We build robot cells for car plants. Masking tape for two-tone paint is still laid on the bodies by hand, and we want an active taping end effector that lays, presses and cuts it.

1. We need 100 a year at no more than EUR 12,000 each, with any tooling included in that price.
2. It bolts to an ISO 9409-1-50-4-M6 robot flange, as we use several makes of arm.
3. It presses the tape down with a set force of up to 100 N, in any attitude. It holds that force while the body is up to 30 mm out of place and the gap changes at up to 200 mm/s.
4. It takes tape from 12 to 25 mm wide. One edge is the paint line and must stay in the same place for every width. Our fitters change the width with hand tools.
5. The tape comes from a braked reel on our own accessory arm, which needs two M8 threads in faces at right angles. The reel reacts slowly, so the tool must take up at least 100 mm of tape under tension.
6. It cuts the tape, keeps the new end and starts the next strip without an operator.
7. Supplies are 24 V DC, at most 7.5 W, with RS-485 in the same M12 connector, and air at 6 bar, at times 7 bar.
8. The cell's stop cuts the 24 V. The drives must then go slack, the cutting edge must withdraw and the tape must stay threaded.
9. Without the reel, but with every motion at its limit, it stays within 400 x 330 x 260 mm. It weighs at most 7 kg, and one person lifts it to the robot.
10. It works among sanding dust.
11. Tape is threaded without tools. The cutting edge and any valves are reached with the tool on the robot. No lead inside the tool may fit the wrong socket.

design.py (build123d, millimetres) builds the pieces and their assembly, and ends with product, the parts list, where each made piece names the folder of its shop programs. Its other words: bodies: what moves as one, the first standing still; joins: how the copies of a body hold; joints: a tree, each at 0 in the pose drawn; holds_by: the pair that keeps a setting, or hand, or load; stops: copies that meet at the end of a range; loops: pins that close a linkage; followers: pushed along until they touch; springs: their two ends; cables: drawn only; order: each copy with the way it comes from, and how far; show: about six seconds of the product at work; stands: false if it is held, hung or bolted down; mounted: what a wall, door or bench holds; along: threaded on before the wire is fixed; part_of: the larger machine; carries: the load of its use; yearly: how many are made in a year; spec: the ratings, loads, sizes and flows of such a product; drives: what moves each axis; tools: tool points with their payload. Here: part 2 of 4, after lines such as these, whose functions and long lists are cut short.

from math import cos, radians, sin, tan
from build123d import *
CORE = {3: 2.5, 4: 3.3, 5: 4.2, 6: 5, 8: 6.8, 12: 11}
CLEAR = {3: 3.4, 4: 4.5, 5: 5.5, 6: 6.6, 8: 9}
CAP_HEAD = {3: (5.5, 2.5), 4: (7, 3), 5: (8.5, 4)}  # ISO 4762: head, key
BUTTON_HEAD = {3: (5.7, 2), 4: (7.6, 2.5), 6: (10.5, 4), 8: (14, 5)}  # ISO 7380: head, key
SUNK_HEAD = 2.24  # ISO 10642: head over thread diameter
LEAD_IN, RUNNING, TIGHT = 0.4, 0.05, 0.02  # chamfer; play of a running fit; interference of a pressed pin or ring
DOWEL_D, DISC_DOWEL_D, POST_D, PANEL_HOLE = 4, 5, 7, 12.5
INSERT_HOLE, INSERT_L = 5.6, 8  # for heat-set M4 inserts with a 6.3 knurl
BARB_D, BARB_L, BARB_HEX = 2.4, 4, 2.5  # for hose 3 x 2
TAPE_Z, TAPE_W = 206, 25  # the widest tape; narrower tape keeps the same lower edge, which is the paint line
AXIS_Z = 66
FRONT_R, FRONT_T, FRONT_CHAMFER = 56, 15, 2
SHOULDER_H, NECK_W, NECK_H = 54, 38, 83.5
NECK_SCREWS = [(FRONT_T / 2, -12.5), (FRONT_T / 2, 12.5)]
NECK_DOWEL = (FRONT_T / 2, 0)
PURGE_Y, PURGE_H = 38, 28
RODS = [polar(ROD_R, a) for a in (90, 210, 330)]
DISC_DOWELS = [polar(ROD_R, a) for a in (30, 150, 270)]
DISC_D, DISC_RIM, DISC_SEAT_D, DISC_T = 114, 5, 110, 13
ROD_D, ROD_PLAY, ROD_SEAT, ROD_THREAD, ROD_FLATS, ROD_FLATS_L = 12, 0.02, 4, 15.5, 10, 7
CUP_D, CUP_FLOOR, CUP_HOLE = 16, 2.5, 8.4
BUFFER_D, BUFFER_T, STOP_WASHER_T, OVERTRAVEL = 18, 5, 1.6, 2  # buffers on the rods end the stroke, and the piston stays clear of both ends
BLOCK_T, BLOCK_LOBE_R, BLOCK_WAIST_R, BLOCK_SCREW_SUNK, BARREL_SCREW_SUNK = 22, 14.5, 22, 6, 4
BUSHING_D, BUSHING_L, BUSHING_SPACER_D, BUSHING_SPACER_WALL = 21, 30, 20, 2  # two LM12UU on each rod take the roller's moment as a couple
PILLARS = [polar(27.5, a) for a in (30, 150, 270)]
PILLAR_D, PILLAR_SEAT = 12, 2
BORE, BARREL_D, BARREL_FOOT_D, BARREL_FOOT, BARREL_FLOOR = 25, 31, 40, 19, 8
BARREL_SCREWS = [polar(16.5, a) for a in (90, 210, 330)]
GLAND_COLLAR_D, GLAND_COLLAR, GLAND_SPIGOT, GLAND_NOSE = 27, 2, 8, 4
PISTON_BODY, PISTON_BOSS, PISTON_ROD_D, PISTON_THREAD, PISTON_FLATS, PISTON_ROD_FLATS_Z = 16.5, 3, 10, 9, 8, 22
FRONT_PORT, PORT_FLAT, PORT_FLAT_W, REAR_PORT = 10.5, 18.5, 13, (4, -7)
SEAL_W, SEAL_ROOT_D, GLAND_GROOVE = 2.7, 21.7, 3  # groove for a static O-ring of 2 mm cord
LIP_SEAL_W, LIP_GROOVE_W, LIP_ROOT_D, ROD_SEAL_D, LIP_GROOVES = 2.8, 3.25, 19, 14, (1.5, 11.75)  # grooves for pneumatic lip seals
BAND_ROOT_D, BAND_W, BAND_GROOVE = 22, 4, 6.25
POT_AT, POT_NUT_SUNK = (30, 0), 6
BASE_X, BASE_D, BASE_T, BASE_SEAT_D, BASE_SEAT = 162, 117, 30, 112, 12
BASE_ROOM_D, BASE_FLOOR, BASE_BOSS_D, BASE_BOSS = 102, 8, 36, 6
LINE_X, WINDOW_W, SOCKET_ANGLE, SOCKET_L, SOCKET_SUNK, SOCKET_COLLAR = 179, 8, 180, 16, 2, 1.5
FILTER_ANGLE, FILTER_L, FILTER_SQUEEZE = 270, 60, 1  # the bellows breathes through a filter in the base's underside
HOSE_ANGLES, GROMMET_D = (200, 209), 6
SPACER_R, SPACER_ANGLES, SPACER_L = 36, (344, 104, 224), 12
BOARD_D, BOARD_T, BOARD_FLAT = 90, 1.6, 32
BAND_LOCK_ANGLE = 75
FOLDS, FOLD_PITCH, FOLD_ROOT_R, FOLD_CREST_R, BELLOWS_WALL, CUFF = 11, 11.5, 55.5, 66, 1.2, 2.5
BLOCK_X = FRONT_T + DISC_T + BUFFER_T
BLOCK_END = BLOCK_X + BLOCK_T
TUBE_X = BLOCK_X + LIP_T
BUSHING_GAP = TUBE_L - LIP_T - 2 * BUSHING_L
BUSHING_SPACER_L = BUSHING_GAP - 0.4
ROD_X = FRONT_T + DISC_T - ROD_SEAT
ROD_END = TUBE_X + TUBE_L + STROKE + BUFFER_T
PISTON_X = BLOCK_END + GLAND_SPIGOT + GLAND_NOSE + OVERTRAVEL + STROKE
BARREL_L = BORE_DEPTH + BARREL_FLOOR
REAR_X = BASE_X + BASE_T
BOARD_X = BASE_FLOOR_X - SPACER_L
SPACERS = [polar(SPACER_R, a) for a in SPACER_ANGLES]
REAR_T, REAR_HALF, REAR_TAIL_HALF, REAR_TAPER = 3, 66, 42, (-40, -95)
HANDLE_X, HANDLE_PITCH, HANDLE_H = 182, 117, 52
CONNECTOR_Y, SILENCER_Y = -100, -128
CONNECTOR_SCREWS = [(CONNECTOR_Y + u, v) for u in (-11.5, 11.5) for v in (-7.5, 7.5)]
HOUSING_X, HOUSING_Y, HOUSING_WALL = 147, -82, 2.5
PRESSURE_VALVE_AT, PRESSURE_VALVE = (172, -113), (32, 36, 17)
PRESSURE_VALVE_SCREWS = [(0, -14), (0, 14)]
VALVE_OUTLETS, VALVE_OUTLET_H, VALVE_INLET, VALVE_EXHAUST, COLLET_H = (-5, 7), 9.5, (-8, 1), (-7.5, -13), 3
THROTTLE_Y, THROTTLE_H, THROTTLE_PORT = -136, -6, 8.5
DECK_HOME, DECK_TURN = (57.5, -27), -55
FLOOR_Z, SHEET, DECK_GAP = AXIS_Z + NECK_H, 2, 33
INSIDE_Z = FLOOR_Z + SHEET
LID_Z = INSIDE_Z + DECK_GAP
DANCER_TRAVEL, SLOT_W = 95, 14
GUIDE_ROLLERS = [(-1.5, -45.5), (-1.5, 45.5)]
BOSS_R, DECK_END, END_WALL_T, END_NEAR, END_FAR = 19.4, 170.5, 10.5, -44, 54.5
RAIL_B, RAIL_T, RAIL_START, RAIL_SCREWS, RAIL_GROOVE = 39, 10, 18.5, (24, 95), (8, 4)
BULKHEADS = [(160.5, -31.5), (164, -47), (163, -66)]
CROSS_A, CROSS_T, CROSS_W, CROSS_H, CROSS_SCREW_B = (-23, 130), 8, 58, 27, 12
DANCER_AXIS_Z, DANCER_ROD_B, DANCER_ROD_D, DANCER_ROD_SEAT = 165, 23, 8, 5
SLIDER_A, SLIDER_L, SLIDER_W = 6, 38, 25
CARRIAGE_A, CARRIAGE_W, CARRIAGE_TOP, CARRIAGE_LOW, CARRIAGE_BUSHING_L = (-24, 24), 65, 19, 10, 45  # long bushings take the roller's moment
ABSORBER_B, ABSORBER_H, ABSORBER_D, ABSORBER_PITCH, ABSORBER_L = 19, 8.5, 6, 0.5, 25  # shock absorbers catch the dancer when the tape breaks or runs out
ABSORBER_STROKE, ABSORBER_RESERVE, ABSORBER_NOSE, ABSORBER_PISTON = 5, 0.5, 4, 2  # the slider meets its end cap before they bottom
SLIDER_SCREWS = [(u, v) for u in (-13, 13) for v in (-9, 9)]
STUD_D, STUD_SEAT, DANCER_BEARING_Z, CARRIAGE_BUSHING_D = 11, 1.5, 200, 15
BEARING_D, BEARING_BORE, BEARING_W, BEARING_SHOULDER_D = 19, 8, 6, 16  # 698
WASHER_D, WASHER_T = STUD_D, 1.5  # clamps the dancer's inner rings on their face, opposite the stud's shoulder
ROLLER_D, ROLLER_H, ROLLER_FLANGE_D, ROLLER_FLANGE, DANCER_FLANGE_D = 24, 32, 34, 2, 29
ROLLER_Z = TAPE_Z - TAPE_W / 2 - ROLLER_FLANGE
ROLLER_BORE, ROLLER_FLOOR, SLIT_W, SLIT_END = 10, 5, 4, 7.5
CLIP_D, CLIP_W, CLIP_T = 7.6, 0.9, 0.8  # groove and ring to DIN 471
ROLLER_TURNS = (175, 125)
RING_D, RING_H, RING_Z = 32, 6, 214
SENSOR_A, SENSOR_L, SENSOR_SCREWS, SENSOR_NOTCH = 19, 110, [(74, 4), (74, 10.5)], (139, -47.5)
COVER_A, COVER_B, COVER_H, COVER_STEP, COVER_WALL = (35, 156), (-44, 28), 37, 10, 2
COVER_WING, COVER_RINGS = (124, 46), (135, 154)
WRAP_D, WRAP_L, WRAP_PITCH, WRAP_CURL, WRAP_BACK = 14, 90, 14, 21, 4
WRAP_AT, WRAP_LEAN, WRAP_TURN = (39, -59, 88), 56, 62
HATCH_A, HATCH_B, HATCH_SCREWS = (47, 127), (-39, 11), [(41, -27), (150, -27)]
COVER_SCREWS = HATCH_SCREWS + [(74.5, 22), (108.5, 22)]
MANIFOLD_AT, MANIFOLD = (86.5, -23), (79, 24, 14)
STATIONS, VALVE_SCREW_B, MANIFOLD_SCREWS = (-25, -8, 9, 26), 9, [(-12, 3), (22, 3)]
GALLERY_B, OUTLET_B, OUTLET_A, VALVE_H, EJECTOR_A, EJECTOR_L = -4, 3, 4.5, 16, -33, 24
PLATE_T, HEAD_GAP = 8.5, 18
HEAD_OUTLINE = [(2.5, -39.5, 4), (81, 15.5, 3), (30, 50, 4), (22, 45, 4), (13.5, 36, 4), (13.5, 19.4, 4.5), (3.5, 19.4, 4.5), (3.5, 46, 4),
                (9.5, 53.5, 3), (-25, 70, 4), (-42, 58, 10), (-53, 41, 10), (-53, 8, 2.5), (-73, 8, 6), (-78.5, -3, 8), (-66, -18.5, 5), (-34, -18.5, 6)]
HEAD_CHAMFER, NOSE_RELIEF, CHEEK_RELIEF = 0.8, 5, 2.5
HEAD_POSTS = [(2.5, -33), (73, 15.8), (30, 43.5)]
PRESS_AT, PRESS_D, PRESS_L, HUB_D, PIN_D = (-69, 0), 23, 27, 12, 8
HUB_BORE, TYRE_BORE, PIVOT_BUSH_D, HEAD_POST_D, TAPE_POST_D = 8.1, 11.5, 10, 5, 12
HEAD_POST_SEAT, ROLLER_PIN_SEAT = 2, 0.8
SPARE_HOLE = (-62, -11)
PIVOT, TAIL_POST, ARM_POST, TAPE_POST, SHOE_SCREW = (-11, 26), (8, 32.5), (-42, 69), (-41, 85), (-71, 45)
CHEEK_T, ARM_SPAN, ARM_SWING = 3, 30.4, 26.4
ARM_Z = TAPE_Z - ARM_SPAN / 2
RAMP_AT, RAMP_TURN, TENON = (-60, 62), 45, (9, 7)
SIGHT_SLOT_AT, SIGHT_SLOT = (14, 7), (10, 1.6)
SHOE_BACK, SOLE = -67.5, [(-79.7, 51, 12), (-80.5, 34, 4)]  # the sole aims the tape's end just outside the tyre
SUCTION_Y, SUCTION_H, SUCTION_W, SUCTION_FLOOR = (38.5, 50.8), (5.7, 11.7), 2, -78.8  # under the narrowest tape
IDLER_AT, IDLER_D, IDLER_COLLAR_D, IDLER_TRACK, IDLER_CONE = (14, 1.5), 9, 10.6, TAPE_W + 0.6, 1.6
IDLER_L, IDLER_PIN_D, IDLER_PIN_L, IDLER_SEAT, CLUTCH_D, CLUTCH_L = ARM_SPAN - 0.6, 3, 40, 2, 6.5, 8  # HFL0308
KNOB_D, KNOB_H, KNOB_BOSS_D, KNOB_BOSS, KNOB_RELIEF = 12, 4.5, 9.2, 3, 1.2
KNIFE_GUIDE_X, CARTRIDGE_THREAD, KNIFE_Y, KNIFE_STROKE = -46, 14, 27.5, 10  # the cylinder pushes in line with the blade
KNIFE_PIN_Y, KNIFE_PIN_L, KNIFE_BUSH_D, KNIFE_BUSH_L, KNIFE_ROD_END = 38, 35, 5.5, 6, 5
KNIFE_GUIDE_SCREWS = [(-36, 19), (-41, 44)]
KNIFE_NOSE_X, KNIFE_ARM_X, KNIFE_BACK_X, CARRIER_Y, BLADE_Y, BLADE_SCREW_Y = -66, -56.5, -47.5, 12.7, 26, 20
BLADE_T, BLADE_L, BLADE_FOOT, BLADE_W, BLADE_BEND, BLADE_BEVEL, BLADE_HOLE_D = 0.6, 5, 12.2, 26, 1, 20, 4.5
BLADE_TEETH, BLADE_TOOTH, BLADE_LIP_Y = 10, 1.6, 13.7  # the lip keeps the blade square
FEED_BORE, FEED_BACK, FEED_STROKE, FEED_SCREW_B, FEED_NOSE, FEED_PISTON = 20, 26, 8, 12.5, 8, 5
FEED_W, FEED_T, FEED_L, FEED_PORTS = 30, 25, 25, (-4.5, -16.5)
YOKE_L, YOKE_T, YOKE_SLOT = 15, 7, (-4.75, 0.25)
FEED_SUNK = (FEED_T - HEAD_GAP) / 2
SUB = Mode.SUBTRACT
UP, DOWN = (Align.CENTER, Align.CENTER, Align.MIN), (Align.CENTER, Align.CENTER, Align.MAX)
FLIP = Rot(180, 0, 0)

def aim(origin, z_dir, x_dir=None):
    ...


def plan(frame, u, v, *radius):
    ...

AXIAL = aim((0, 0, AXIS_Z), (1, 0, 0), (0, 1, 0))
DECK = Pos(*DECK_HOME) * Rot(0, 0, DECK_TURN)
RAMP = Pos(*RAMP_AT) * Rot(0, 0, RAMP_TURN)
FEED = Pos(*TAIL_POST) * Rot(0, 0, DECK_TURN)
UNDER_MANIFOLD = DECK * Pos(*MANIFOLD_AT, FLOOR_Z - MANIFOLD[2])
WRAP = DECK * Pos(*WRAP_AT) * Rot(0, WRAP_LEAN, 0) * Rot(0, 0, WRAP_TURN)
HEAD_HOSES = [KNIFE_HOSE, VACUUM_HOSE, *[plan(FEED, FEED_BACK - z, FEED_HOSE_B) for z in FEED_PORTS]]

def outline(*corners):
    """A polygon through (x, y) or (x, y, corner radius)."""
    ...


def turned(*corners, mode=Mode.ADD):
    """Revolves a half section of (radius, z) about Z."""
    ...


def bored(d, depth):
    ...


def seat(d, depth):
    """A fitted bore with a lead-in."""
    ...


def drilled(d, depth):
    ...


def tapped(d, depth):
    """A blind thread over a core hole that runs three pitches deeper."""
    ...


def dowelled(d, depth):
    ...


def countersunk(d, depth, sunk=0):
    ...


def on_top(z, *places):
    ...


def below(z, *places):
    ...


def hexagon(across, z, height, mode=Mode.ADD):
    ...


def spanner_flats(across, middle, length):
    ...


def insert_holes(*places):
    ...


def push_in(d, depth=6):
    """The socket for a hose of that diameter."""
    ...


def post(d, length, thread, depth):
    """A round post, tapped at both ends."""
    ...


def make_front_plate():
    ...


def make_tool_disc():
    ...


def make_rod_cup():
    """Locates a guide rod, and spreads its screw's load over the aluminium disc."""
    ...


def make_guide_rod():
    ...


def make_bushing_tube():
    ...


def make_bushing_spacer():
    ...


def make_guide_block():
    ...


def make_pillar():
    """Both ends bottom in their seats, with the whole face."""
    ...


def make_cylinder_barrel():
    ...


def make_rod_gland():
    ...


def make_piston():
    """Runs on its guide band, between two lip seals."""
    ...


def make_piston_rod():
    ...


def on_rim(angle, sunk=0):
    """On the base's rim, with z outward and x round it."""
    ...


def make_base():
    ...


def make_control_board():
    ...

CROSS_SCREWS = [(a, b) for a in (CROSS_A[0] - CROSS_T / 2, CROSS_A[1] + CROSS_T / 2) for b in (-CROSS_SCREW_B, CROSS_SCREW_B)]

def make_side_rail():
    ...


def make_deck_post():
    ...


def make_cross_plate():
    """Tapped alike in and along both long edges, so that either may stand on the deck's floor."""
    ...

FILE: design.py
def make_dancer_roller():
    r, bore, shoulder, flange = ROLLER_D / 2, (BEARING_D + 0.04) / 2, DANCER_BEARING_Z - ROLLER_Z, DANCER_FLANGE_D / 2
    with BuildPart() as part:
        turned((BEARING_SHOULDER_D / 2, 0), (flange, 0), (flange, ROLLER_FLANGE - 0.5), (flange - 0.5, ROLLER_FLANGE), (r, ROLLER_FLANGE), (r, ROLLER_H - 0.5), (r - 0.5, ROLLER_H),
               (bore + LEAD_IN, ROLLER_H), (bore, ROLLER_H - LEAD_IN), (bore, shoulder), (BEARING_SHOULDER_D / 2, shoulder))
    return part.part


def guide_roller_blank():
    r, flange, j, shoulder = ROLLER_D / 2, ROLLER_FLANGE_D / 2, BEARING_BORE / 2, LID_Z - ROLLER_Z
    clip = shoulder - 2 * BEARING_W
    end = clip - 3
    with BuildPart() as part:
        turned((0, end), (j - LEAD_IN, end), (j, end + LEAD_IN), (j, clip - CLIP_W), (CLIP_D / 2, clip - CLIP_W), (CLIP_D / 2, clip), (j, clip),
               (j, shoulder), (5.5, shoulder), (5.5, 0), (flange, 0), (flange, ROLLER_FLANGE - 0.5), (flange - 0.5, ROLLER_FLANGE),
               (r, ROLLER_FLANGE), (r, ROLLER_H - 1.5), (r - 1.5, ROLLER_H), (0, ROLLER_H))
        with Locations((0, 0, ROLLER_H)):
            bored(ROLLER_BORE, ROLLER_H - ROLLER_FLOOR)
            bored(4, ROLLER_H - end)
        with Locations(*below(end, (0, 0))):
            bored(CLEAR[4], shoulder - end - 0.5)
    return part.part


def make_guide_roller():
    blank = guide_roller_blank()
    with BuildPart() as part:
        add(blank)
        with BuildSketch(*[Plane.YZ.rotated((0, 0, 120 * k)) for k in range(3)]):
            SlotCenterPoint((0, ROLLER_H), (0, SLIT_END), SLIT_W)
        extrude(amount=ROLLER_D, mode=SUB)
    return part.part


def make_edge_ring():
    """Guides the tape's upper edge; the roller's centre screw draws it down against a spring."""
    with BuildPart() as part:
        turned((ROLLER_D / 2 + 0.3, 0), (RING_D / 2, 0, 1), (RING_D / 2, RING_H, 2.5), (ROLLER_D / 2 + 0.3, RING_H))
        Cylinder(ROLLER_BORE / 2 - 0.3, RING_H, align=UP)
        with PolarLocations(ROLLER_D / 4 + 0.5, 3):
            Box(ROLLER_D / 2 + 1, SLIT_W - 0.6, RING_H, align=UP)
        Hole(CLEAR[4] / 2)
    return part.part


def hatch_opening(less=0):
    (a0, a1), (b0, b1) = HATCH_A, HATCH_B
    return outline(*[(a, b, 4 - less) for a, b in ((a0 + less, b0 + less), (a1 - less, b0 + less), (a1 - less, b1 - less), (a0 + less, b1 - less))])


def make_valve_cover():
    (a0, a1), (b0, b1), (a2, b2), w = COVER_A, COVER_B, COVER_WING, COVER_WALL
    with BuildPart() as part:
        extrude(outline((a0, b0, 2), (a1, b0, 2), (a1, 4), (DECK_END, 4, 2), (DECK_END, b2, 2), (a2, b2, 2), (a2, b1), (a0 + 16, b1, 2), (a0, b1 - 22, 2)), -COVER_H)
        extrude(outline((a1 - 4, b0), (DECK_END, b0, 1), (DECK_END, 8), (a1 - 4, 8)), -COVER_STEP)
        extrude(outline((a0 + w, b0 + w), (a1 - w, b0 + w), (a1 - w, 4 + w), (DECK_END - w, 4 + w), (DECK_END - w, b2 - w), (a2 + w, b2 - w),
                        (a2 + w, b1 - w), (a0 + 17, b1 - w), (a0 + w, b1 - 22.7)), w - COVER_H, mode=SUB)
        extrude(outline((a1 - 4, b0 + w), (a1, b0 + 1), (DECK_END - 1.2, b0 + 1), (DECK_END - 1.2, b2 - w), (a1 - 4, b2 - w)), w - COVER_STEP, mode=SUB)
        with Locations(*[aim((a, b2, -COVER_H / 2), (0, 1, 0)) for a in COVER_RINGS]):
            Cylinder(9, 2, align=UP)
            Cylinder(6.5, 2, align=UP, mode=SUB)
        with Locations(*COVER_SCREWS):
            Cylinder(5, 11, align=DOWN)
        with Locations(*HATCH_SCREWS):
            Cylinder(5, COVER_H, align=DOWN)
        insert_holes(*on_top(0, *COVER_SCREWS), *below(-COVER_H, *HATCH_SCREWS))
        extrude(Pos(0, 0, -COVER_H) * hatch_opening(), w, mode=SUB)
        with Locations(*below(-COVER_H, *CROSS_SCREWS[2:])):
            bored(9, w)  # driver access and the valves' exhaust
        with Locations((RAIL_SCREWS[1], -RAIL_B)):
            bored(9, 3)
        eye = Pos(0, 0, -FLOOR_Z) * DECK.inverse() * WRAP * Pos(0, 0, WRAP_L - 3)  # grips the end of the spiral wrap
        with Locations(eye * Rot(0, 0, -WRAP_TURN)):
            Cylinder(WRAP_D / 2 + 2, 6)
            Box(8, b0 + 1 - eye.position.Y, 6, align=(Align.CENTER, Align.MIN, Align.CENTER))
            Cylinder(WRAP_D / 2 - 0.25, 6, mode=SUB)
        with BuildSketch(Plane.XZ.offset(-b0)):
            with Locations((130, -12)):
                RectangleRounded(28, 19, 6)
        extrude(amount=-w, mode=SUB)
        with BuildSketch(Plane.XZ.offset(-b1)):
            with Locations(*[(MANIFOLD_AT[0] + a, -MANIFOLD[2] / 2) for a in (EJECTOR_A, *[a + OUTLET_A for a in STATIONS])]):
                Circle(3)
        extrude(amount=2.5 * w, mode=SUB)
    return part.part


def make_valve_hatch():
    """Two screws from below open the way to the valves and their fittings."""
    (a0, a1), b0, (a2, b2), w = COVER_A, COVER_B[0] + COVER_WALL, (HATCH_A[1] + 2, HATCH_B[1] + 2), COVER_WALL
    rim, inside = hatch_opening(0.3), hatch_opening(0.3 + w)
    with BuildPart() as part:
        extrude(outline((a0 + 1, b0, 3), (a1 - 1, b0, 3), (a1 - 1, -20, 3), (a2, -20, 3), (a2, b2, 3), (a0 + 7, b2, 3), (a0 + 1, 4, 3)), -w)
        extrude(rim, w)
        extrude(inside, w, mode=SUB)
        with Locations(*HATCH_SCREWS):
            bored(CLEAR[4], w)
    return part.part


def make_manifold():
    length, width, height = MANIFOLD
    with BuildPart() as part:
        Box(*MANIFOLD, align=UP)
        with Locations(*[aim((s * length / 2, GALLERY_B, height / 2), (s, 0, 0), (0, 1, 0)) for s in (-1, 1)]):
            bored(5, 5)
            bored(CORE[5], length)
        with Locations(aim((EJECTOR_A, width / 2, height / 2), (0, 1, 0))):
            bored(5, 5.5)
            bored(CORE[5], 8)
            bored(2.5, width / 2 - GALLERY_B)
        for a in STATIONS:
            with Locations(aim((a + OUTLET_A, width / 2, height / 2), (0, 1, 0))):
                bored(5, 5.5)
                drilled(CORE[5], width / 2 - OUTLET_B + 1.5)
            with Locations(*below(0, (a + OUTLET_A, GALLERY_B), (a + OUTLET_A, OUTLET_B))):
                bored(2, height / 2)
            with Locations(*below(0, (a - 3, -VALVE_SCREW_B), (a - 3, VALVE_SCREW_B))):
                tapped(3, 5)
        with Locations(*on_top(height, *MANIFOLD_SCREWS)):
            tapped(4, 7.5)
    return part.part


# ---------------------------------------------------------------- taping head
def head_plate(s):
    """What both head plates share; z = 0 is the inner face, and s is the side on which the metal lies."""
    def outside(*places):
        return (on_top if s > 0 else below)(s * PLATE_T, *places)

    def inside(depth, *places):
        return (below if s > 0 else on_top)(s * depth, *places)

    with BuildPart() as part:
        extrude(outline(*HEAD_OUTLINE), s * PLATE_T)
        chamfer(part.edges().group_by(Axis.Z)[-1 if s > 0 else 0], HEAD_CHAMFER)
        extrude(outline((-34, -25), (-37, -11, 12), (-46.7, 5, 12), (-46.7, 32, 4.5), (-90, 32), (-90, -25)), s * NOSE_RELIEF, mode=SUB)
        arm_room = outline((-60, 32), (-47, 49.5, 6), (-40, 50.5, 6), (-18.5, 38, 4), (-16, 26), (-4, 22), (0.5, 21.5), (5, 16.9, 6), (16, 16.9, 6.5), (16, 80), (-60, 80))
        extrude(Pos(0, 0, s * PLATE_T) * arm_room, -s * CHEEK_RELIEF, mode=SUB)
        with Locations(*outside(PIVOT)):
            bored(15.5, CHEEK_RELIEF)
            bored(PIVOT_BUSH_D - TIGHT, PLATE_T)
        with Locations(*outside(*HEAD_POSTS, *KNIFE_GUIDE_SCREWS)):
            countersunk(3, PLATE_T)
        with Locations(*outside(PRESS_AT, SPARE_HOLE)):
            countersunk(4, PLATE_T)
        with Locations(*inside(0, *HEAD_POSTS)):
            seat(HEAD_POST_D + 0.1, HEAD_POST_SEAT)
        with Locations(*inside(NOSE_RELIEF, PRESS_AT)):
            bored(PIN_D, ROLLER_PIN_SEAT)
        with BuildSketch():
            with Locations(FEED * Pos(FEED_BACK + FEED_L / 2, 0)):
                RectangleRounded(FEED_L + 5, FEED_W + 0.2, 2.25)
        extrude(amount=s * (FEED_SUNK + 0.3 * (s > 0)), mode=SUB)  # the feed cylinder's bed
    return part.part


def make_upper_head_plate():
    plate = head_plate(1)
    with BuildPart() as part:
        add(plate)
        with Locations(*on_top(PLATE_T, *NECK_SCREWS)):
            seat(7, PLATE_T)  # lets a key reach the screws that hold the head
        with Locations(*on_top(PLATE_T, NECK_DOWEL)):
            seat(DOWEL_D + TIGHT, PLATE_T)
    return part.part


FEED_SCREWS = [plan(FEED, FEED_BACK + FEED_L / 2, b) for b in (-FEED_SCREW_B, FEED_SCREW_B)]


def make_lower_head_plate():
    plate = head_plate(-1)
    with BuildPart() as part:
        add(plate)
        with Locations(*NECK_SCREWS):
            bored(CLEAR[5], PLATE_T)
        with Locations(*on_top(0, *HEAD_HOSES), *below(-PLATE_T, *HEAD_HOSES)):
            seat(GROMMET_D, PLATE_T)
        with Locations(*below(-PLATE_T, NECK_DOWEL)):
            seat(DOWEL_D + TIGHT, PLATE_T)
        with Locations(*below(-PLATE_T, *FEED_SCREWS)):
            countersunk(3, PLATE_T)
    return part.part


def make_head_post():
    return post(HEAD_POST_D, HEAD_GAP + 2 * HEAD_POST_SEAT, 3, 8.3)


def make_roller_pin():
    return post(PIN_D - RUNNING, HEAD_GAP + 2 * (NOSE_RELIEF + ROLLER_PIN_SEAT), 4, 8.5)


def make_roller_hub():
    with BuildPart() as part:
        Cylinder(HUB_D / 2, PRESS_L + 0.6)
        Hole(HUB_BORE / 2)
        chamfer(part.edges().filter_by(GeomType.CIRCLE), LEAD_IN)
    return part.part


def make_roller_tyre():
    with BuildPart() as part:
        Cylinder(PRESS_D / 2, PRESS_L)
        Hole(TYRE_BORE / 2)
    return part.part


CHEEK_SCREWS = [PIVOT, TAIL_POST, ARM_POST, TAPE_POST, SHOE_SCREW]


def cheek(s):
    """A cheek of the feed arm; z = 0 is its inner face."""
    shape = outline((-40.7, 93.7, 6), (-72, 66.5, 3), (-77, 61, 4), (-80, 46, 6), (-72, 35, 1.5), (-58, 41, 8), (-47.5, 52.5, 6), (-40, 52.5, 6), (-16, 39, 4), (-15, 26), (-6, 26),
                    (-2, 28, 4), (6, 26.8), (12.3, 36.7), (-17, 66, 20))
    with BuildPart() as part:
        with BuildSketch():
            add(shape)
            with Locations(PIVOT):
                Circle(6.5)
            with Locations(TAIL_POST):
                Circle(6.1)
            with Locations(RAMP):
                RectangleRounded(TENON[0] + 0.1, TENON[1] + 0.1, 1.6, mode=SUB)
        extrude(amount=s * CHEEK_T)
        extrude(Pos(0, 0, s * CHEEK_T) * RAMP * outline((-7, 16), (-5, 5, 2), (7, 5, 2), (7, 16)), -s, mode=SUB)
        with Locations(*(on_top if s > 0 else below)(s * CHEEK_T, *CHEEK_SCREWS)):
            countersunk(4, CHEEK_T)
    return part.part


def make_upper_cheek():
    plate = cheek(1)
    with BuildPart() as part:
        add(plate)
        with BuildSketch():
            with Locations(RAMP * Pos(*SIGHT_SLOT_AT)):
                SlotCenterToCenter(*SIGHT_SLOT)
        extrude(amount=CHEEK_T, mode=SUB)
        with Locations(*below(0, plan(RAMP, *IDLER_AT))):
            seat(IDLER_PIN_D + RUNNING, IDLER_SEAT)
    return part.part


def make_lower_cheek():
    plate = cheek(-1)
    with BuildPart() as part:
        add(plate)
        with Locations(plan(RAMP, *IDLER_AT)):
            Cylinder(KNOB_BOSS_D / 2, CHEEK_T + KNOB_BOSS, align=DOWN)
            bored(6, CHEEK_T + KNOB_BOSS)
    return part.part


def make_pivot_pin():
    return post(PIN_D - RUNNING, ARM_SPAN, 4, 8.5)


def make_arm_post():
    return post(POST_D, ARM_SPAN, 4, 8.5)


def make_tape_post():
    return post(TAPE_POST_D, ARM_SPAN, 4, 8.5)


def shoe_sketch():
    return outline(plan(RAMP, -6.05, 11.5, 1.5), (-77, 60.5, 6), *SOLE, (-70.5, 26.8, 0.5), (-68.8, 28.2, 0.5), (-71, 35, 6.5), (SHOE_BACK, 41, 4), (SHOE_BACK, 60.9, 1))


def make_shoe():
    """Vacuum in the sole's groove holds the tape's end by its back."""
    shape, (y0, y1), (z0, z1), w = shoe_sketch(), SUCTION_Y, SUCTION_H, SUCTION_W
    with BuildPart() as part:
        extrude(shape, ARM_SPAN)
        with Locations(*on_top(ARM_SPAN, SHOE_SCREW), *below(0, SHOE_SCREW)):
            tapped(4, 8.5)
        with BuildSketch(Plane.YZ.offset(SUCTION_FLOOR)):
            with Locations(((y0 + y1) / 2, (z0 + z1) / 2)):
                RectangleRounded(y1 - y0 + w, z1 - z0 + w, w / 2)
                Rectangle(y1 - y0 - w, z1 - z0 - w, mode=SUB)
        extrude(amount=-3, mode=SUB)
        with Locations(aim((SHOE_BACK, y1, z1), (1, 0, 0))):
            bored(3, 4)
            bored(CORE[3], 5.5)
            bored(1.6, SHOE_BACK - SUCTION_FLOOR)
    return part.part


def make_tape_ramp():
    with BuildPart() as part:
        extrude(outline((-6, -5, 0.5), (6, -5, 1), (6, 5, 1), (-6, 11.3, 0.5)), ARM_SPAN / 2, both=True)
        with BuildSketch():
            RectangleRounded(*TENON, 1.6)
        extrude(amount=ARM_SPAN / 2 + CHEEK_T, both=True)
        ends = part.edges().group_by(Axis.Z)
        chamfer(ends[0] + ends[-1], LEAD_IN)
        Hole(2.25)
    return part.part


def make_idler():
    """The backstop: the adhesive rolls on its knurl, and its clutches let it turn forward only. Coned collars steer the tape onto blade and tyre."""
    end, track, bore, collar = IDLER_L / 2, IDLER_TRACK / 2, (CLUTCH_D - TIGHT) / 2, IDLER_COLLAR_D / 2
    side = [(IDLER_D / 2, track), (collar, track + IDLER_CONE), (collar, end), (bore + LEAD_IN, end), (bore, end - LEAD_IN)]
    with BuildPart() as part:
        turned(*side, *[(r, -z) for r, z in side[::-1]])
    return part.part


KNOB_Z = ARM_Z - CHEEK_T - KNOB_BOSS
KNOB_STUB = CHEEK_T + KNOB_BOSS - 0.2
IDLER_PIN_Z = ARM_Z + ARM_SPAN + IDLER_SEAT - 0.3 - IDLER_PIN_L


def make_idler_knob():
    """Unscrewed by hand, it draws the pin and frees the idler for threading; the backstop's torque tightens it."""
    r = KNOB_D / 2
    with BuildPart() as part:
        turned((0, -KNOB_H), (r - 0.5, -KNOB_H), (r, 0.5 - KNOB_H), (r, -0.5), (r - 0.5, 0), (2.4, 0), (2.4, KNOB_RELIEF), (3, KNOB_RELIEF), (3, KNOB_STUB - 0.6), (2.4, KNOB_STUB), (0, KNOB_STUB))
        with Locations((0, 0, KNOB_STUB)):
            dowelled(IDLER_PIN_D - TIGHT, KNOB_Z + KNOB_STUB - IDLER_PIN_Z)
    return part.part


def make_knife_guide():
    front, back = KNIFE_GUIDE_X, KNIFE_GUIDE_X + CARTRIDGE_THREAD
    with BuildPart() as part:
        extrude(outline((front, 14.5, 1), (back, 14.5, 1), (back, 48.5, 1), (front, 48.5, 1)), HEAD_GAP)
        with Locations(aim((back, KNIFE_Y, HEAD_GAP / 2), (1, 0, 0))):
            bored(12, CARTRIDGE_THREAD)
        with Locations(*[aim((x, KNIFE_PIN_Y, HEAD_GAP / 2), (s, 0, 0)) for x, s in ((front, -1), (back, 1))]):
            seat(KNIFE_BUSH_D - TIGHT, CARTRIDGE_THREAD)
        with Locations(*on_top(HEAD_GAP, *KNIFE_GUIDE_SCREWS), *below(0, *KNIFE_GUIDE_SCREWS)):
            tapped(3, 6.3)
    return part.part


def make_knife_carrier():
    nose, arm, back, top = KNIFE_NOSE_X, KNIFE_ARM_X, KNIFE_BACK_X, KNIFE_PIN_Y + 4
    with BuildPart() as part:
        extrude(outline((nose - BLADE_T, CARRIER_Y), (back, CARRIER_Y, 1), (back, BLADE_Y, 1), (nose, BLADE_Y), (nose, BLADE_LIP_Y), (nose - BLADE_T, BLADE_LIP_Y)), BLADE_W / 2, both=True)
        extrude(outline((arm - 6, 20), (back, 20), (back, top, 1), (arm, top, 1), (arm, BLADE_Y, 4.5), (arm - 6, BLADE_Y)), HEAD_GAP / 2 - 3, both=True)
        with Locations(aim((nose, BLADE_SCREW_Y, 0), (-1, 0, 0))):
            tapped(4, 6.5)
        with Locations(aim((back, KNIFE_Y, 0), (1, 0, 0))):
            tapped(3, KNIFE_ROD_END + 1)
        with Locations(aim((back, KNIFE_PIN_Y, 0), (1, 0, 0))):
            seat(DOWEL_D + TIGHT, back - arm)
    return part.part


def blade_gaps():
    pitch = BLADE_W / BLADE_TEETH
    middles = [k * pitch - BLADE_W / 2 for k in range(1, BLADE_TEETH)]
    return [[(BLADE_L - BLADE_TOOTH, y), (BLADE_L + 0.05, y - 0.49 * pitch), (BLADE_L + 0.05, y + 0.49 * pitch)] for y in middles]


def make_blade():
    t = BLADE_T
    with BuildPart() as part:
        extrude(Plane.XZ * outline((0, 0, BLADE_BEND + t), (BLADE_L - t / tan(radians(BLADE_BEVEL)), 0), (BLADE_L, t), (t, t, BLADE_BEND), (t, BLADE_FOOT), (0, BLADE_FOOT)), BLADE_W / 2, both=True)
        with Locations(aim((t, 0, BLADE_Y - BLADE_SCREW_Y), (1, 0, 0))):
            bored(BLADE_HOLE_D, t)
        for gap in blade_gaps():
            extrude(outline(*gap), 2 * t, both=True, mode=SUB)
    return part.part


def make_feed_yoke():
    low, high = YOKE_SLOT
    with BuildPart() as part:
        extrude(outline((-6.5, low - 6.5, 5), (4, low - 6.5, 4), (YOKE_L, -4.5, 1), (YOKE_L, 4.5, 1), (4, high + 6.5, 4), (-6.5, high + 6.5, 5)), YOKE_T / 2, both=True)
        with BuildSketch():
            with Locations((0, (low + high) / 2)):
                SlotCenterToCenter(high - low, POST_D + 0.1, rotation=90)
        extrude(amount=YOKE_T, both=True, mode=SUB)
        with Locations(aim((YOKE_L, 0, 0), (1, 0, 0))):
            tapped(5, 7.2)
    return part.part


# ---------------------------------------------------------------- bought parts
def shank(d, length):
    turned((0, 0), (d / 2, 0), (d / 2, 0.1 * d - length), (0.4 * d, -length), (0, -length))


def make_cap_screw(d, length):
    head, key = CAP_HEAD[d]
    with BuildPart() as part:
        turned((0, 0), (head / 2, 0), (head / 2, 0.9 * d), (head / 2 - 0.1 * d, d), (0, d))
        shank(d, length)
        hexagon(key, 0.45 * d, d, SUB)
    return part.part


def make_button_screw(d, length):
    (head, key), height = BUTTON_HEAD[d], 0.55 * d
    with BuildPart() as part:
        with BuildSketch(Plane.XZ):
            with BuildLine():
                Polyline((0.62 * key, height), (0, height), (0, 0), (head / 2, 0), (head / 2, 0.15 * height))
                RadiusArc((head / 2, 0.15 * height), (0.62 * key, height), -0.55 * head)
            make_face()
        revolve(axis=Axis.Z)
        shank(d, length)
        hexagon(key, 0.4 * height, d, SUB)
    return part.part


def make_sunk_screw(d, length):
    with BuildPart() as part:
        Cone(d / 2, SUNK_HEAD * d / 2, (SUNK_HEAD - 1) * d / 2, align=DOWN)
        shank(d, length)
        hexagon(BUTTON_HEAD[d][1], -0.44 * d, d, SUB)
    return part.part


def make_pan_screw(length):
    with BuildPart() as part:
        turned((0, 0), (4, 0), (4, 3.1, 1.8), (0, 3.1))
        shank(4, length)
        with Locations(Pos(0, 0, 3.1), Pos(0, 0, 3.1) * Rot(0, 0, 90)):
            Box(4, 0.9, 1.8, align=DOWN, mode=SUB)
    return part.part


def make_nut(d, across, height):
    with BuildPart() as part:
        hexagon(across, 0, height)
        Hole(d / 2)
    return part.part


def make_sleeve(bore, d, length):
    """Washers, bushes, bearing rings, bands and coil springs."""
    with BuildPart() as part:
        Cylinder(d / 2, length, align=UP)
        Hole(bore / 2)
    return part.part


def make_insert():
    with BuildPart() as part:
        Cylinder(INSERT_HOLE / 2 + TIGHT, INSERT_L, align=DOWN)
        Hole(2)
    return part.part


def make_pin(d, length):
    with BuildPart() as part:
        Cylinder(d / 2, length, align=UP)
        chamfer(part.edges().filter_by(GeomType.CIRCLE), LEAD_IN)
    return part.part


def make_grommet(bore, hole, wall):
    r = hole / 2
    with BuildPart() as part:
        turned((bore / 2, -1.5), (r + 1.5, -1.5, 0.7), (r + 1.5, 0), (r, 0), (r, wall), (r + 1.5, wall), (r + 1.5, wall + 1.5, 0.7), (bore / 2, wall + 1.5))
    return part.part


def make_breather_filter():
    rim = make_sleeve(BASE_ROOM_D, BASE_D, BASE_T)
    with BuildPart() as part:
        with BuildSketch(Plane(on_rim(FILTER_ANGLE))):
            SlotCenterToCenter(FILTER_L, WINDOW_W + FILTER_SQUEEZE)
        extrude(amount=-BASE_D / 2)
        add(rim, mode=Mode.INTERSECT)
    return part.part


SOCKET_DEPTH, PLUG_OUT = 5.5, 9


def make_base_socket():
    with BuildPart() as part:
        with BuildSketch():
            SlotCenterToCenter(SOCKET_L, WINDOW_W - 0.1)
        extrude(amount=-SOCKET_DEPTH)
        with BuildSketch():
            SlotCenterToCenter(SOCKET_L, WINDOW_W + 2 * SOCKET_COLLAR - 0.4)
        extrude(amount=SOCKET_SUNK)
        with BuildSketch(Plane.XY.offset(SOCKET_SUNK)):
            SlotCenterToCenter(SOCKET_L, WINDOW_W - 2)
        extrude(amount=-SOCKET_DEPTH, mode=SUB)
    return part.part


def make_base_plug():
    with BuildPart() as part:
        with BuildSketch(Plane.XY.offset(SOCKET_SUNK)):
            SlotCenterToCenter(SOCKET_L, WINDOW_W)
        extrude(amount=PLUG_OUT - SOCKET_SUNK)
        with BuildSketch(Plane.XY.offset(SOCKET_SUNK)):
            SlotCenterToCenter(SOCKET_L, WINDOW_W - 2 + TIGHT)
        extrude(amount=0.5 - SOCKET_DEPTH)
    return part.part


def make_rear_band():
    r, width = BASE_SEAT_D / 2 + CUFF, 7
    with BuildPart() as part:
        Cylinder(r + 0.4, width, align=UP)
        with Locations(Rot(0, 0, BAND_LOCK_ANGLE) * Pos(r, 0, 0)):
            Box(5, 12, width, align=UP)
            Box(3.6, 10.6, width, align=UP, mode=SUB)
        Hole(r - 0.35)
    return part.part


def make_lip_seal(bore, d):
    """Open toward +Z; only the two thin lips touch."""
    inner, outer, heel, w = bore / 2, d / 2, 1.1, LIP_SEAL_W
    lip = [(0.2, 0), (0.2, heel), (-0.2, w), (0.3, w), (0.8, heel)]
    with BuildPart() as part:
        turned(*[(inner + r, z) for r, z in lip], *[(outer - r, z) for r, z in lip[::-1]])
    return part.part


def make_barb():
    with BuildPart() as part:
        turned((0, -3), (1.5, -3), (1.5, 0), (BARB_D / 2, 0), (BARB_D / 2, BARB_HEX + BARB_L - 1.5), (1, BARB_HEX + BARB_L), (0, BARB_HEX + BARB_L))
        hexagon(5, 0, BARB_HEX)
        Hole(0.7)
    return part.part


def make_ejector():
    """Air enters by the thread and leaves by the side; the push-in socket sucks."""
    with BuildPart() as part:
        turned((0, -4), (2.5, -4), (2.5, 0), (4.5, 0), (4.5, EJECTOR_L), (0, EJECTOR_L))
        hexagon(9, 0, 4)
        Hole(0.8)
        with Locations(aim((4.5, 0, EJECTOR_L / 2), (1, 0, 0))):
            bored(3, 9)
        with Locations((0, 0, EJECTOR_L)):
            push_in(3)
    return part.part


def make_plug():
    with BuildPart() as part:
        Cylinder(2.5, 4, align=UP)
        hexagon(2.5, 0, 2.5, SUB)
    return part.part


def make_circlip():
    with BuildPart() as part:
        with BuildSketch():
            Circle(5.2)
            with Locations((5.2, -1.9), (5.2, 1.9)):
                Circle(1.4)
                Circle(0.6, mode=SUB)
            Circle(CLIP_D / 2, mode=SUB)
            Rectangle(8, 0.8, align=(Align.MIN, Align.CENTER), mode=SUB)
        extrude(amount=CLIP_T)
    return part.part


def make_o_ring(bore, cord):
    with BuildPart() as part:
        Torus((bore + cord) / 2, cord / 2)
    return part.part


ELBOW_H, ELBOW_L, STRAIGHT_L = 9, 15, 14


def make_elbow():
    with BuildPart() as part:
        turned((0, -4), (2.5, -4), (2.5, 0), (4, 0), (4, ELBOW_H + 4, 1.5), (0, ELBOW_H + 4))
        hexagon(9, 0, 4)
        with Locations(aim((ELBOW_L, 0, ELBOW_H), (1, 0, 0))):
            Cylinder(3.8, ELBOW_L, align=DOWN)
            Cylinder(4.5, 2, align=DOWN)
            push_in(4, 10)
            bored(2.5, ELBOW_L + 1)
        with Locations((0, 0, ELBOW_H)):
            bored(2.2, ELBOW_H + 4)
    return part.part


def make_straight_fitting():
    with BuildPart() as part:
        turned((0, -4), (2.5, -4), (2.5, 0), (4, 0), (4, STRAIGHT_L - 2), (4.5, STRAIGHT_L - 2), (4.5, STRAIGHT_L), (0, STRAIGHT_L))
        hexagon(9, 0, 4)
        Hole(1.1)
        with Locations((0, 0, STRAIGHT_L)):
            push_in(3)
    return part.part


def make_orifice_fitting(orifice):
    fitting = make_straight_fitting()
    with BuildPart() as part:
        add(fitting)
        Cylinder(2, 1, align=UP)
        Hole(orifice / 2)
    return part.part


BULKHEAD_UP, BULKHEAD_DOWN = 12, 15

def make_bulkhead_elbow():
    with BuildPart() as part:
        turned((0, BULKHEAD_UP), (4, BULKHEAD_UP), (4, 0), (5, 0), (5, -BULKHEAD_DOWN - 5, 2), (0, -BULKHEAD_DOWN - 5))
        hexagon(12, -5, 5)
        with Locations(aim((ELBOW_L, 0, -BULKHEAD_DOWN), (1, 0, 0))):
            Cylinder(4.2, ELBOW_L, align=DOWN)
            Cylinder(4.8, 2, align=DOWN)
            push_in(3)
            bored(2.5, ELBOW_L + 1)
        with Locations((0, 0, BULKHEAD_UP)):
            push_in(3)
            bored(2.2, BULKHEAD_UP + BULKHEAD_DOWN)
    return part.part


INLET_CROSS, INLET_ARM = 19, 11


def make_air_inlet():
    with BuildPart() as part:
        turned((0, -INLET_CROSS - 8), (5.5, -INLET_CROSS - 8), (5.5, 0), (6, 0), (6, 11), (4.5, 11), (4.5, 14), (5, 15), (5, 17), (3.6, 19), (3.6, 24), (0, 24))
        hexagon(15, -4, 4)
        with Locations(aim((0, 0, -INLET_CROSS), (0, 1, 0))):
            Cylinder(5, 2 * INLET_ARM)
            Hole(2)
        Hole(1.5)
    return part.part


def make_silencer():
    with BuildPart() as part:
        turned((0, -18), (6, -18), (6, 0), (7.5, 0), (7.5, 12), (5.5, 13), (5.5, 29), (6.2, 29.5), (6.2, 32), (5.5, 32.5), (5.5, 41, 1.5), (0, 41))
        hexagon(17, 0, 6)
        with Locations(*below(-18, (0, 0))):
            bored(4, 45)
    return part.part


def make_connector():
    """M12 x 1 flange plug to IEC 61076-2-101."""
    with BuildPart() as part:
        with BuildSketch():
            RectangleRounded(29, 21, 3)
        extrude(amount=-5)
        Cylinder(7, 13, align=DOWN)
        Cylinder(6, 16, align=UP)
        with Locations(*[(y - CONNECTOR_Y, z) for y, z in CONNECTOR_SCREWS]):
            bored(3, 5)
        with Locations((0, 0, 16)):
            bored(9, 8)
    return part.part


def make_connector_cap():
    with BuildPart() as part:
        turned((6, 0), (8.2, 0), (8.2, 12, 1.5), (0, 12), (0, 8), (6, 8))
    return part.part


def make_throttle():
    with BuildPart() as part:
        turned((0, -11), (4, -11), (4, 0), (6, 0), (6, 9), (4.5, 9), (4.5, 11), (6, 11), (6, 13), (1.2, 13), (1.2, -10.2), (0, -10.2))
        with Locations((0, 0, 13)):
            push_in(4)
        with Locations(aim((4, 0, -THROTTLE_PORT), (1, 0, 0))):
            push_in(3, 4)
    return part.part


def make_handle():
    half, rise = HANDLE_PITCH / 2, HANDLE_H - 7.5
    with BuildPart() as part:
        with BuildLine(Plane.XZ):
            FilletPolyline((-half, 0), (-half, rise), (half, rise), (half, 0), radius=17)
        with BuildSketch():
            with Locations((-half, 0)):
                SlotOverall(22, 15, rotation=90)
        sweep()
        with Locations(*below(0, (-half, 0), (half, 0))):
            bored(6, 12)
    return part.part


def make_pressure_valve():
    with BuildPart() as part:
        Box(*PRESSURE_VALVE, align=UP)
        fillet(part.edges().filter_by(Axis.Z), 2)
        with Locations(*below(0, *PRESSURE_VALVE_SCREWS)):
            bored(3, 7)
        outlets = [aim((x, PRESSURE_VALVE[1] / 2 + COLLET_H, VALVE_OUTLET_H), (0, 1, 0)) for x in VALVE_OUTLETS]
        with Locations(*outlets, *on_top(PRESSURE_VALVE[2] + COLLET_H, VALVE_INLET, VALVE_EXHAUST)):
            Cylinder(4, COLLET_H, align=DOWN)
            push_in(4)
    return part.part


def make_deck_valve():
    with BuildPart() as part:
        Box(15, MANIFOLD[1], VALVE_H, align=DOWN)
        with Locations((0, MANIFOLD[1] / 2, -1.5)):
            Box(14, 20, VALVE_H - 1.5, align=(Align.CENTER, Align.MIN, Align.MAX))
        with Locations((-3, -VALVE_SCREW_B), (-3, VALVE_SCREW_B)):
            bored(3.2, VALVE_H)
        with Locations((OUTLET_A, GALLERY_B), (OUTLET_A, OUTLET_B)):
            bored(2, 4)
    return part.part


POT_L = 62


def make_potentiometer():
    with BuildPart() as part:
        turned((2.05, -8), (4, -8), (4, 0), (6.5, 0), (6.5, POT_L), (0, POT_L), (0, POT_L - 6), (2.05, POT_L - 6))
    return part.part


def make_potentiometer_rod():
    """z = 0 is its shoulder on the tool disc."""
    with BuildPart() as part:
        turned((0, 1.5 - DISC_T), (2, 1.5 - DISC_T), (2, 81), (0, 81))
        hexagon(5.5, 0, 3)
    return part.part


def make_dancer_cylinder():
    inside = CROSS_A[1] - CROSS_A[0]
    cap = (inside - DANCER_TRAVEL - SLIDER_L) / 2
    with BuildPart() as part:
        Cylinder(6, inside, align=UP)
        with Locations((0, 0, 0), (0, 0, inside - cap)):
            Box(SLIDER_W - 1, SLIDER_W - 1, cap, align=UP)
        with Locations((0, 0, -14)):
            Cylinder(5, inside + 28, align=UP)
        with Locations(Pos(0, 0, inside + 14), *below(-14, (0, 0))):
            bored(3, 4)
            bored(2.5, 10)
    return part.part


def make_dancer_slider():
    with BuildPart() as part:
        Box(SLIDER_L, SLIDER_W, SLIDER_W)
        Cylinder(6.05, SLIDER_L, rotation=(0, 90, 0), mode=SUB)
        with Locations(*on_top(SLIDER_W / 2, *SLIDER_SCREWS)):
            bored(3, 7)
    return part.part


def make_shock_absorber():
    """The rod leaves at z = 0."""
    floor = -ABSORBER_NOSE - ABSORBER_PISTON - ABSORBER_STROKE
    with BuildPart() as part:
        Cylinder(ABSORBER_D / 2, ABSORBER_L, align=DOWN)
        turned((0, 0), (1.05, 0), (1.05, -ABSORBER_NOSE), (2, -ABSORBER_NOSE), (2, floor), (0, floor), mode=SUB)
        spanner_flats(5, -ABSORBER_L, 8)
    return part.part


def make_shock_absorber_rod():
    back = -ABSORBER_NOSE - ABSORBER_PISTON
    with BuildPart() as part:
        turned((0, back), (1.95, back), (1.95, -ABSORBER_NOSE), (1, -ABSORBER_NOSE), (1, ABSORBER_STROKE), (0, ABSORBER_STROKE))
    return part.part


def make_dancer_sensor():
    with BuildPart() as part:
        with Locations((SENSOR_A, 0, 0.5)):
            Box(SENSOR_L, 6, 13.5, align=(Align.MIN, Align.MAX, Align.MIN))
        fillet(part.edges().filter_by(Axis.Z).group_by(Axis.Y)[0], 1)
        with Locations(*[aim((a, -6, z), (0, -1, 0)) for a, z in SENSOR_SCREWS]):
            bored(3.2, 6)
    return part.part


CARTRIDGE_PORT = 2.5


def make_cartridge(stroke):
    """A threaded air cylinder of 8 mm bore; the rod leaves at z = 0."""
    back = -stroke - 15
    with BuildPart() as part:
        turned((0, 0), (6, 0), (6, -CARTRIDGE_THREAD), (5.5, -CARTRIDGE_THREAD), (5.5, back), (2.2, back), (2.2, back - 4.7), (0, back - 4.7))
        with Locations(aim((0, 0, back - CARTRIDGE_PORT), (1, 0, 0))):
            Cylinder(BARB_D / 2, BARB_HEX + BARB_L, align=UP)
        hexagon(13, -CARTRIDGE_THREAD - 4, 4)
        turned((0, 0), (2.05, 0), (2.05, -7), (4, -7), (4, -10 - stroke), (0, -10 - stroke), mode=SUB)
    return part.part


def make_cartridge_rod(shoulder):
    with BuildPart() as part:
        turned((0, 0), (3.95, 0), (3.95, 3), (2, 3), (2, shoulder), (1.5, shoulder), (1.5, shoulder + KNIFE_ROD_END), (0, shoulder + KNIFE_ROD_END))
        spanner_flats(3.5, shoulder - 2.5, 3)
    return part.part


def make_feed_cylinder():
    """The rod leaves at z = 0."""
    with BuildPart() as part:
        Box(FEED_W, FEED_T, FEED_L, align=DOWN)
        chamfer(part.edges().filter_by(Axis.Z), 1)
        floor = -FEED_NOSE - FEED_PISTON - FEED_STROKE
        turned((0, 0), (4.05, 0), (4.05, -FEED_NOSE), (FEED_BORE / 2, -FEED_NOSE), (FEED_BORE / 2, floor), (0, floor), mode=SUB)
        with Locations(*[aim((b, FEED_T / 2, -FEED_L / 2), (0, 1, 0)) for b in (-FEED_SCREW_B, FEED_SCREW_B)]):
            bored(3, 10)
        with Locations(*[aim((FEED_W / 2, 0, z), (1, 0, 0)) for z in FEED_PORTS]):
            Cylinder(BARB_D / 2, BARB_L, align=UP)
    return part.part


def make_feed_cylinder_rod():
    r, back, shoulder, tip = FEED_BORE / 2 - 0.05, -FEED_NOSE - FEED_PISTON, FEED_STROKE, FEED_BACK - YOKE_L + 6
    with BuildPart() as part:
        turned((0, back), (r, back), (r, -FEED_NOSE), (4, -FEED_NOSE), (4, shoulder), (2.5, shoulder), (2.5, tip), (0, tip))
        spanner_flats(7, shoulder, 7)
    return part.part


def make_spiral_wrap():
    r = WRAP_D / 2
    with BuildPart() as gap:
        with BuildLine():
            Helix(WRAP_PITCH, 0.9 * WRAP_PITCH, r)
        with BuildSketch(Plane.XZ):
            with Locations((r - 0.5, 0)):
                Rectangle(3, 3.5)
        sweep(is_frenet=True)
    with BuildPart() as part:
        turned((r - 1, 0), (r, 0), (r, WRAP_L), (r - 1, WRAP_L))
        revolve(part.faces().sort_by(Axis.Z)[0], Axis((WRAP_CURL, 0, 0), (0, -1, 0)), 180)
        extrude(part.faces().filter_by(Plane.XY).sort_by(Axis.X)[-1], WRAP_BACK)
        for k in range(int(WRAP_L / WRAP_PITCH)):
            add(Pos(0, 0, 3 + k * WRAP_PITCH) * Rot(0, 0, 18) * gap.part, mode=SUB)
        with Locations(*[Pos(WRAP_CURL, 0, 0) * Rot(0, -a, 0) * Pos(3 - WRAP_CURL, 0, 0) for a in range(14, 180, 38)]):
            Box(WRAP_D, WRAP_D + 2, 3.5, align=(Align.MAX, Align.CENTER, Align.CENTER), mode=SUB)  # flat gaps round the bend
    return part.part


def make_tape_end():
    shape = shoe_sketch()
    with BuildPart() as part:
        with BuildSketch():
            add(shape)
            offset(amount=0.2)
            add(shape, mode=SUB)
            Polygon((-90, 56), (-90, 28), (-73, 28), (-73, 35), (-76, 56), align=None, mode=Mode.INTERSECT)
        extrude(amount=TAPE_W / 2, both=True)
    return part.part


# ---------------------------------------------------------------- places that hoses and leads share with the assembly
FRONT_ELBOW = AXIAL * aim((-PORT_FLAT, 0, BLOCK_END + FRONT_PORT), (-1, 0, 0), (0, 0, 1))
REAR_ELBOW = AXIAL * Pos(*REAR_PORT, BLOCK_END + BARREL_L) * Rot(0, 0, 188)
PURGE_ELBOW = Pos(FRONT_T / 2, -PURGE_Y, AXIS_Z + SHOULDER_H) * Rot(0, 0, 30)
SUPPLY_ELBOW = UNDER_MANIFOLD * aim((MANIFOLD[0] / 2, GALLERY_B, MANIFOLD[2] / 2), (1, 0, 0), (0, -1, 0))
OUTLETS = [UNDER_MANIFOLD * aim((a + OUTLET_A, MANIFOLD[1] / 2, MANIFOLD[2] / 2), (0, 1, 0)) for a in STATIONS]
EJECTOR = UNDER_MANIFOLD * aim((EJECTOR_A, MANIFOLD[1] / 2, MANIFOLD[2] / 2), (0, 1, 0), (0, 0, 1))
BASE = AXIAL * Pos(0, 0, BASE_X)
BASE_SOCKET = BASE * on_rim(SOCKET_ANGLE, SOCKET_SUNK)
RIM_T = (BASE_D - BASE_ROOM_D) / 2
BULKHEAD_PLACES = [Pos(*p, FLOOR_Z) * Rot(0, 0, 270 + DECK_TURN) for p in BULKHEADS]
THROTTLE = aim((HOUSING_X, THROTTLE_Y, AXIS_Z + THROTTLE_H), (-1, 0, 0), (0, 1, 0))
VALVE_SEAT = Pos(*PRESSURE_VALVE_AT, AXIS_Z - REAR_TAIL_HALF + HOUSING_WALL)
DANCER_AXIS = DECK * aim((0, 0, DANCER_AXIS_Z), (1, 0, 0), (0, 1, 0))
CARRIAGE = DECK * Pos(SLIDER_A, 0, DANCER_AXIS_Z)
ABSORBER_A = SLIDER_A + CARRIAGE_A[1] + DANCER_TRAVEL + ABSORBER_RESERVE
ABSORBERS = [DANCER_AXIS * Pos(b, ABSORBER_H, ABSORBER_A) * FLIP for b in (-ABSORBER_B, ABSORBER_B)]
NEAR_RAIL_FACE = DECK * Pos(0, -RAIL_B - RAIL_T / 2, INSIDE_Z)
ROLLER_AXES = [Pos(*plan(DECK, *p)) * Rot(0, 0, turn) for p, turn in zip(GUIDE_ROLLERS, ROLLER_TURNS)]
KNIFE_AXIS = aim((KNIFE_GUIDE_X, KNIFE_Y, TAPE_Z), (-1, 0, 0), (0, 1, 0))
KNIFE_ROD_L = KNIFE_STROKE + 10 + KNIFE_GUIDE_X - KNIFE_BACK_X
FEED_AXIS = FEED * aim((FEED_BACK, 0, TAPE_Z), (-1, 0, 0), (0, 1, 0))
DANCER_BARB = DANCER_AXIS * Pos(0, 0, CROSS_A[0] - 14) * FLIP
SHOE_BARB = aim((SHOE_BACK, SUCTION_Y[1], ARM_Z + SUCTION_H[1]), (1, 0, 0))
IDLER_AXIS = RAMP * Pos(*IDLER_AT)
BEARING_PLACES = ([axis * Pos(0, 0, LID_Z - k * BEARING_W) for axis in ROLLER_AXES for k in (2, 1)]
                  + [DECK * Pos(0, 0, DANCER_BEARING_Z + k * BEARING_W) for k in (0, 1)])

if __name__ == "__main__":
    button_m4, button_m3, sunk_m4, sunk_m3 = make_button_screw(4, 8), make_button_screw(3, 8), make_sunk_screw(4, 10), make_sunk_screw(3, 14)
    insert, washer, elbow, deck_valve, nut_m12 = make_insert(), make_sleeve(4.3, WASHER_D, WASHER_T), make_elbow(), make_deck_valve(), make_nut(12, 18, 6)
    rod, pillar, rail, deck_post, cross_plate = make_guide_rod(), make_pillar(), make_side_rail(), make_deck_post(), make_cross_plate()
    guide_roller, edge_ring, head_post, arm_post = make_guide_roller(), make_edge_ring(), make_head_post(), make_arm_post()
    cup, tube, bushing, piston_seal = make_rod_cup(), make_bushing_tube(), make_sleeve(ROD_D + 0.02, BUSHING_D - 0.03, BUSHING_L), make_lip_seal(LIP_ROOT_D, BORE)
    bearing_low, bearing_high = LID_Z - 2 * BEARING_W, DANCER_BEARING_Z + 2 * BEARING_W
    assembly = Compound(children=[
        BASE * make_base(),  # Base-1
        BASE * make_breather_filter(),  # Breather filter-1
        BASE_SOCKET * make_base_socket(),  # Base socket-1
        BASE_SOCKET * make_base_plug(),  # Base plug-1
        *[BASE * on_rim(a, RIM_T) * make_sleeve(4.1, GROMMET_D + 0.3, RIM_T) for a in HOSE_ANGLES],  # Base bush
        AXIAL * Pos(0, 0, BLOCK_X) * make_guide_block(),  # Guide block-1
        *[AXIAL * p * pillar for p in on_top(BLOCK_END - PILLAR_SEAT, *PILLARS)],  # Pillar
        *[AXIAL * p * make_sunk_screw(6, 16) for p in on_top(REAR_X - 0.2, *PILLARS)],  # Base screw
        *[AXIAL * p * make_cap_screw(5, 25) for p in below(BLOCK_X + BLOCK_SCREW_SUNK, *PILLARS)],  # Block screw
        *[AXIAL * p * tube for p in on_top(TUBE_X, *RODS)],  # Bushing tube
        *[AXIAL * p * bushing for p in on_top(TUBE_X + BUSHING_L + BUSHING_GAP, *RODS) + on_top(TUBE_X, *RODS)],  # Ball bushing
        *[AXIAL * p * make_bushing_spacer() for p in on_top(TUBE_X + BUSHING_L + BUSHING_GAP - BUSHING_SPACER_L, *RODS)],  # Bushing spacer
        AXIAL * Pos(0, 0, BLOCK_END) * make_cylinder_barrel(),  # Cylinder barrel-1
        *[AXIAL * p * make_cap_screw(3, 25) for p in below(BLOCK_X + BARREL_SCREW_SUNK, *BARREL_SCREWS)],  # Barrel screw
        AXIAL * Pos(0, 0, BLOCK_END) * make_rod_gland(),  # Rod gland-1
        AXIAL * Pos(0, 0, BLOCK_END + GLAND_GROOVE + SEAL_W / 2) * make_o_ring(21, 2),  # Gland seal-1
        AXIAL * Pos(0, 0, BLOCK_END - GLAND_COLLAR) * make_lip_seal(PISTON_ROD_D, ROD_SEAL_D),  # Rod seal-1
        AXIAL * Pos(0, 0, PISTON_X) * make_piston(),  # Piston-1
        *[AXIAL * p * piston_seal for p in (Pos(0, 0, PISTON_X + LIP_GROOVES[0] + LIP_GROOVE_W) * FLIP, Pos(0, 0, PISTON_X + LIP_GROOVES[1]))],  # Piston seal
        AXIAL * Pos(0, 0, PISTON_X + BAND_GROOVE + RUNNING) * make_sleeve(BAND_ROOT_D, BORE - RUNNING, BAND_W - 2 * RUNNING),  # Guide band-1
        AXIAL * Pos(0, 0, ROD_X) * make_piston_rod(),  # Piston rod-1
        AXIAL * Pos(0, 0, FRONT_T + 0.2) * FLIP * make_sunk_screw(6, 20),  # Piston rod screw-1
        *[p * elbow for p in (FRONT_ELBOW, REAR_ELBOW, PURGE_ELBOW, SUPPLY_ELBOW)],  # Elbow fitting
        AXIAL * Pos(*POT_AT, BLOCK_END) * make_potentiometer(),  # Stroke sensor-1
        AXIAL * Pos(*POT_AT, FRONT_T + DISC_T) * make_potentiometer_rod(),  # Stroke sensor rod-1
        AXIAL * Pos(*POT_AT, FRONT_T + POT_NUT_SUNK) * FLIP * make_nut(4, 7, 3.2),  # Sensor nut-1
        AXIAL * Pos(0, 0, BOARD_X) * FLIP * make_control_board(),  # Control board-1
        *[AXIAL * p * make_nut(3, 5.5, SPACER_L) for p in on_top(BOARD_X, *SPACERS)],  # Board spacer
        *[AXIAL * p * sunk_m3 for p in on_top(REAR_X - 0.2, *SPACERS)],  # Spacer screw
        *[AXIAL * p * make_button_screw(3, 6) for p in below(BOARD_X - BOARD_T, *SPACERS)],  # Board screw
        *[AXIAL * p * rod for p in on_top(ROD_X, *RODS)],  # Guide rod
        *[AXIAL * p * cup for p in on_top(ROD_X - CUP_FLOOR, *RODS)],  # Rod cup
        *[AXIAL * p * make_sleeve(ROD_D - 0.4, BUFFER_D, BUFFER_T) for p in on_top(FRONT_T + DISC_T, *RODS) + on_top(ROD_END - BUFFER_T, *RODS)],  # Buffer
        *[AXIAL * p * make_sleeve(6.4, BUFFER_D, STOP_WASHER_T) for p in on_top(ROD_END, *RODS)],  # Stop washer
        *[AXIAL * p * make_button_screw(6, 12) for p in on_top(ROD_END + STOP_WASHER_T, *RODS)],  # Stop screw
        AXIAL * Pos(0, 0, FRONT_T) * make_tool_disc(),  # Tool disc-1
        *[AXIAL * p * make_pin(DISC_DOWEL_D, 12) for p in on_top(FRONT_T - 6, *DISC_DOWELS)],  # Disc dowel
        AXIAL * make_front_plate(),  # Front plate-1
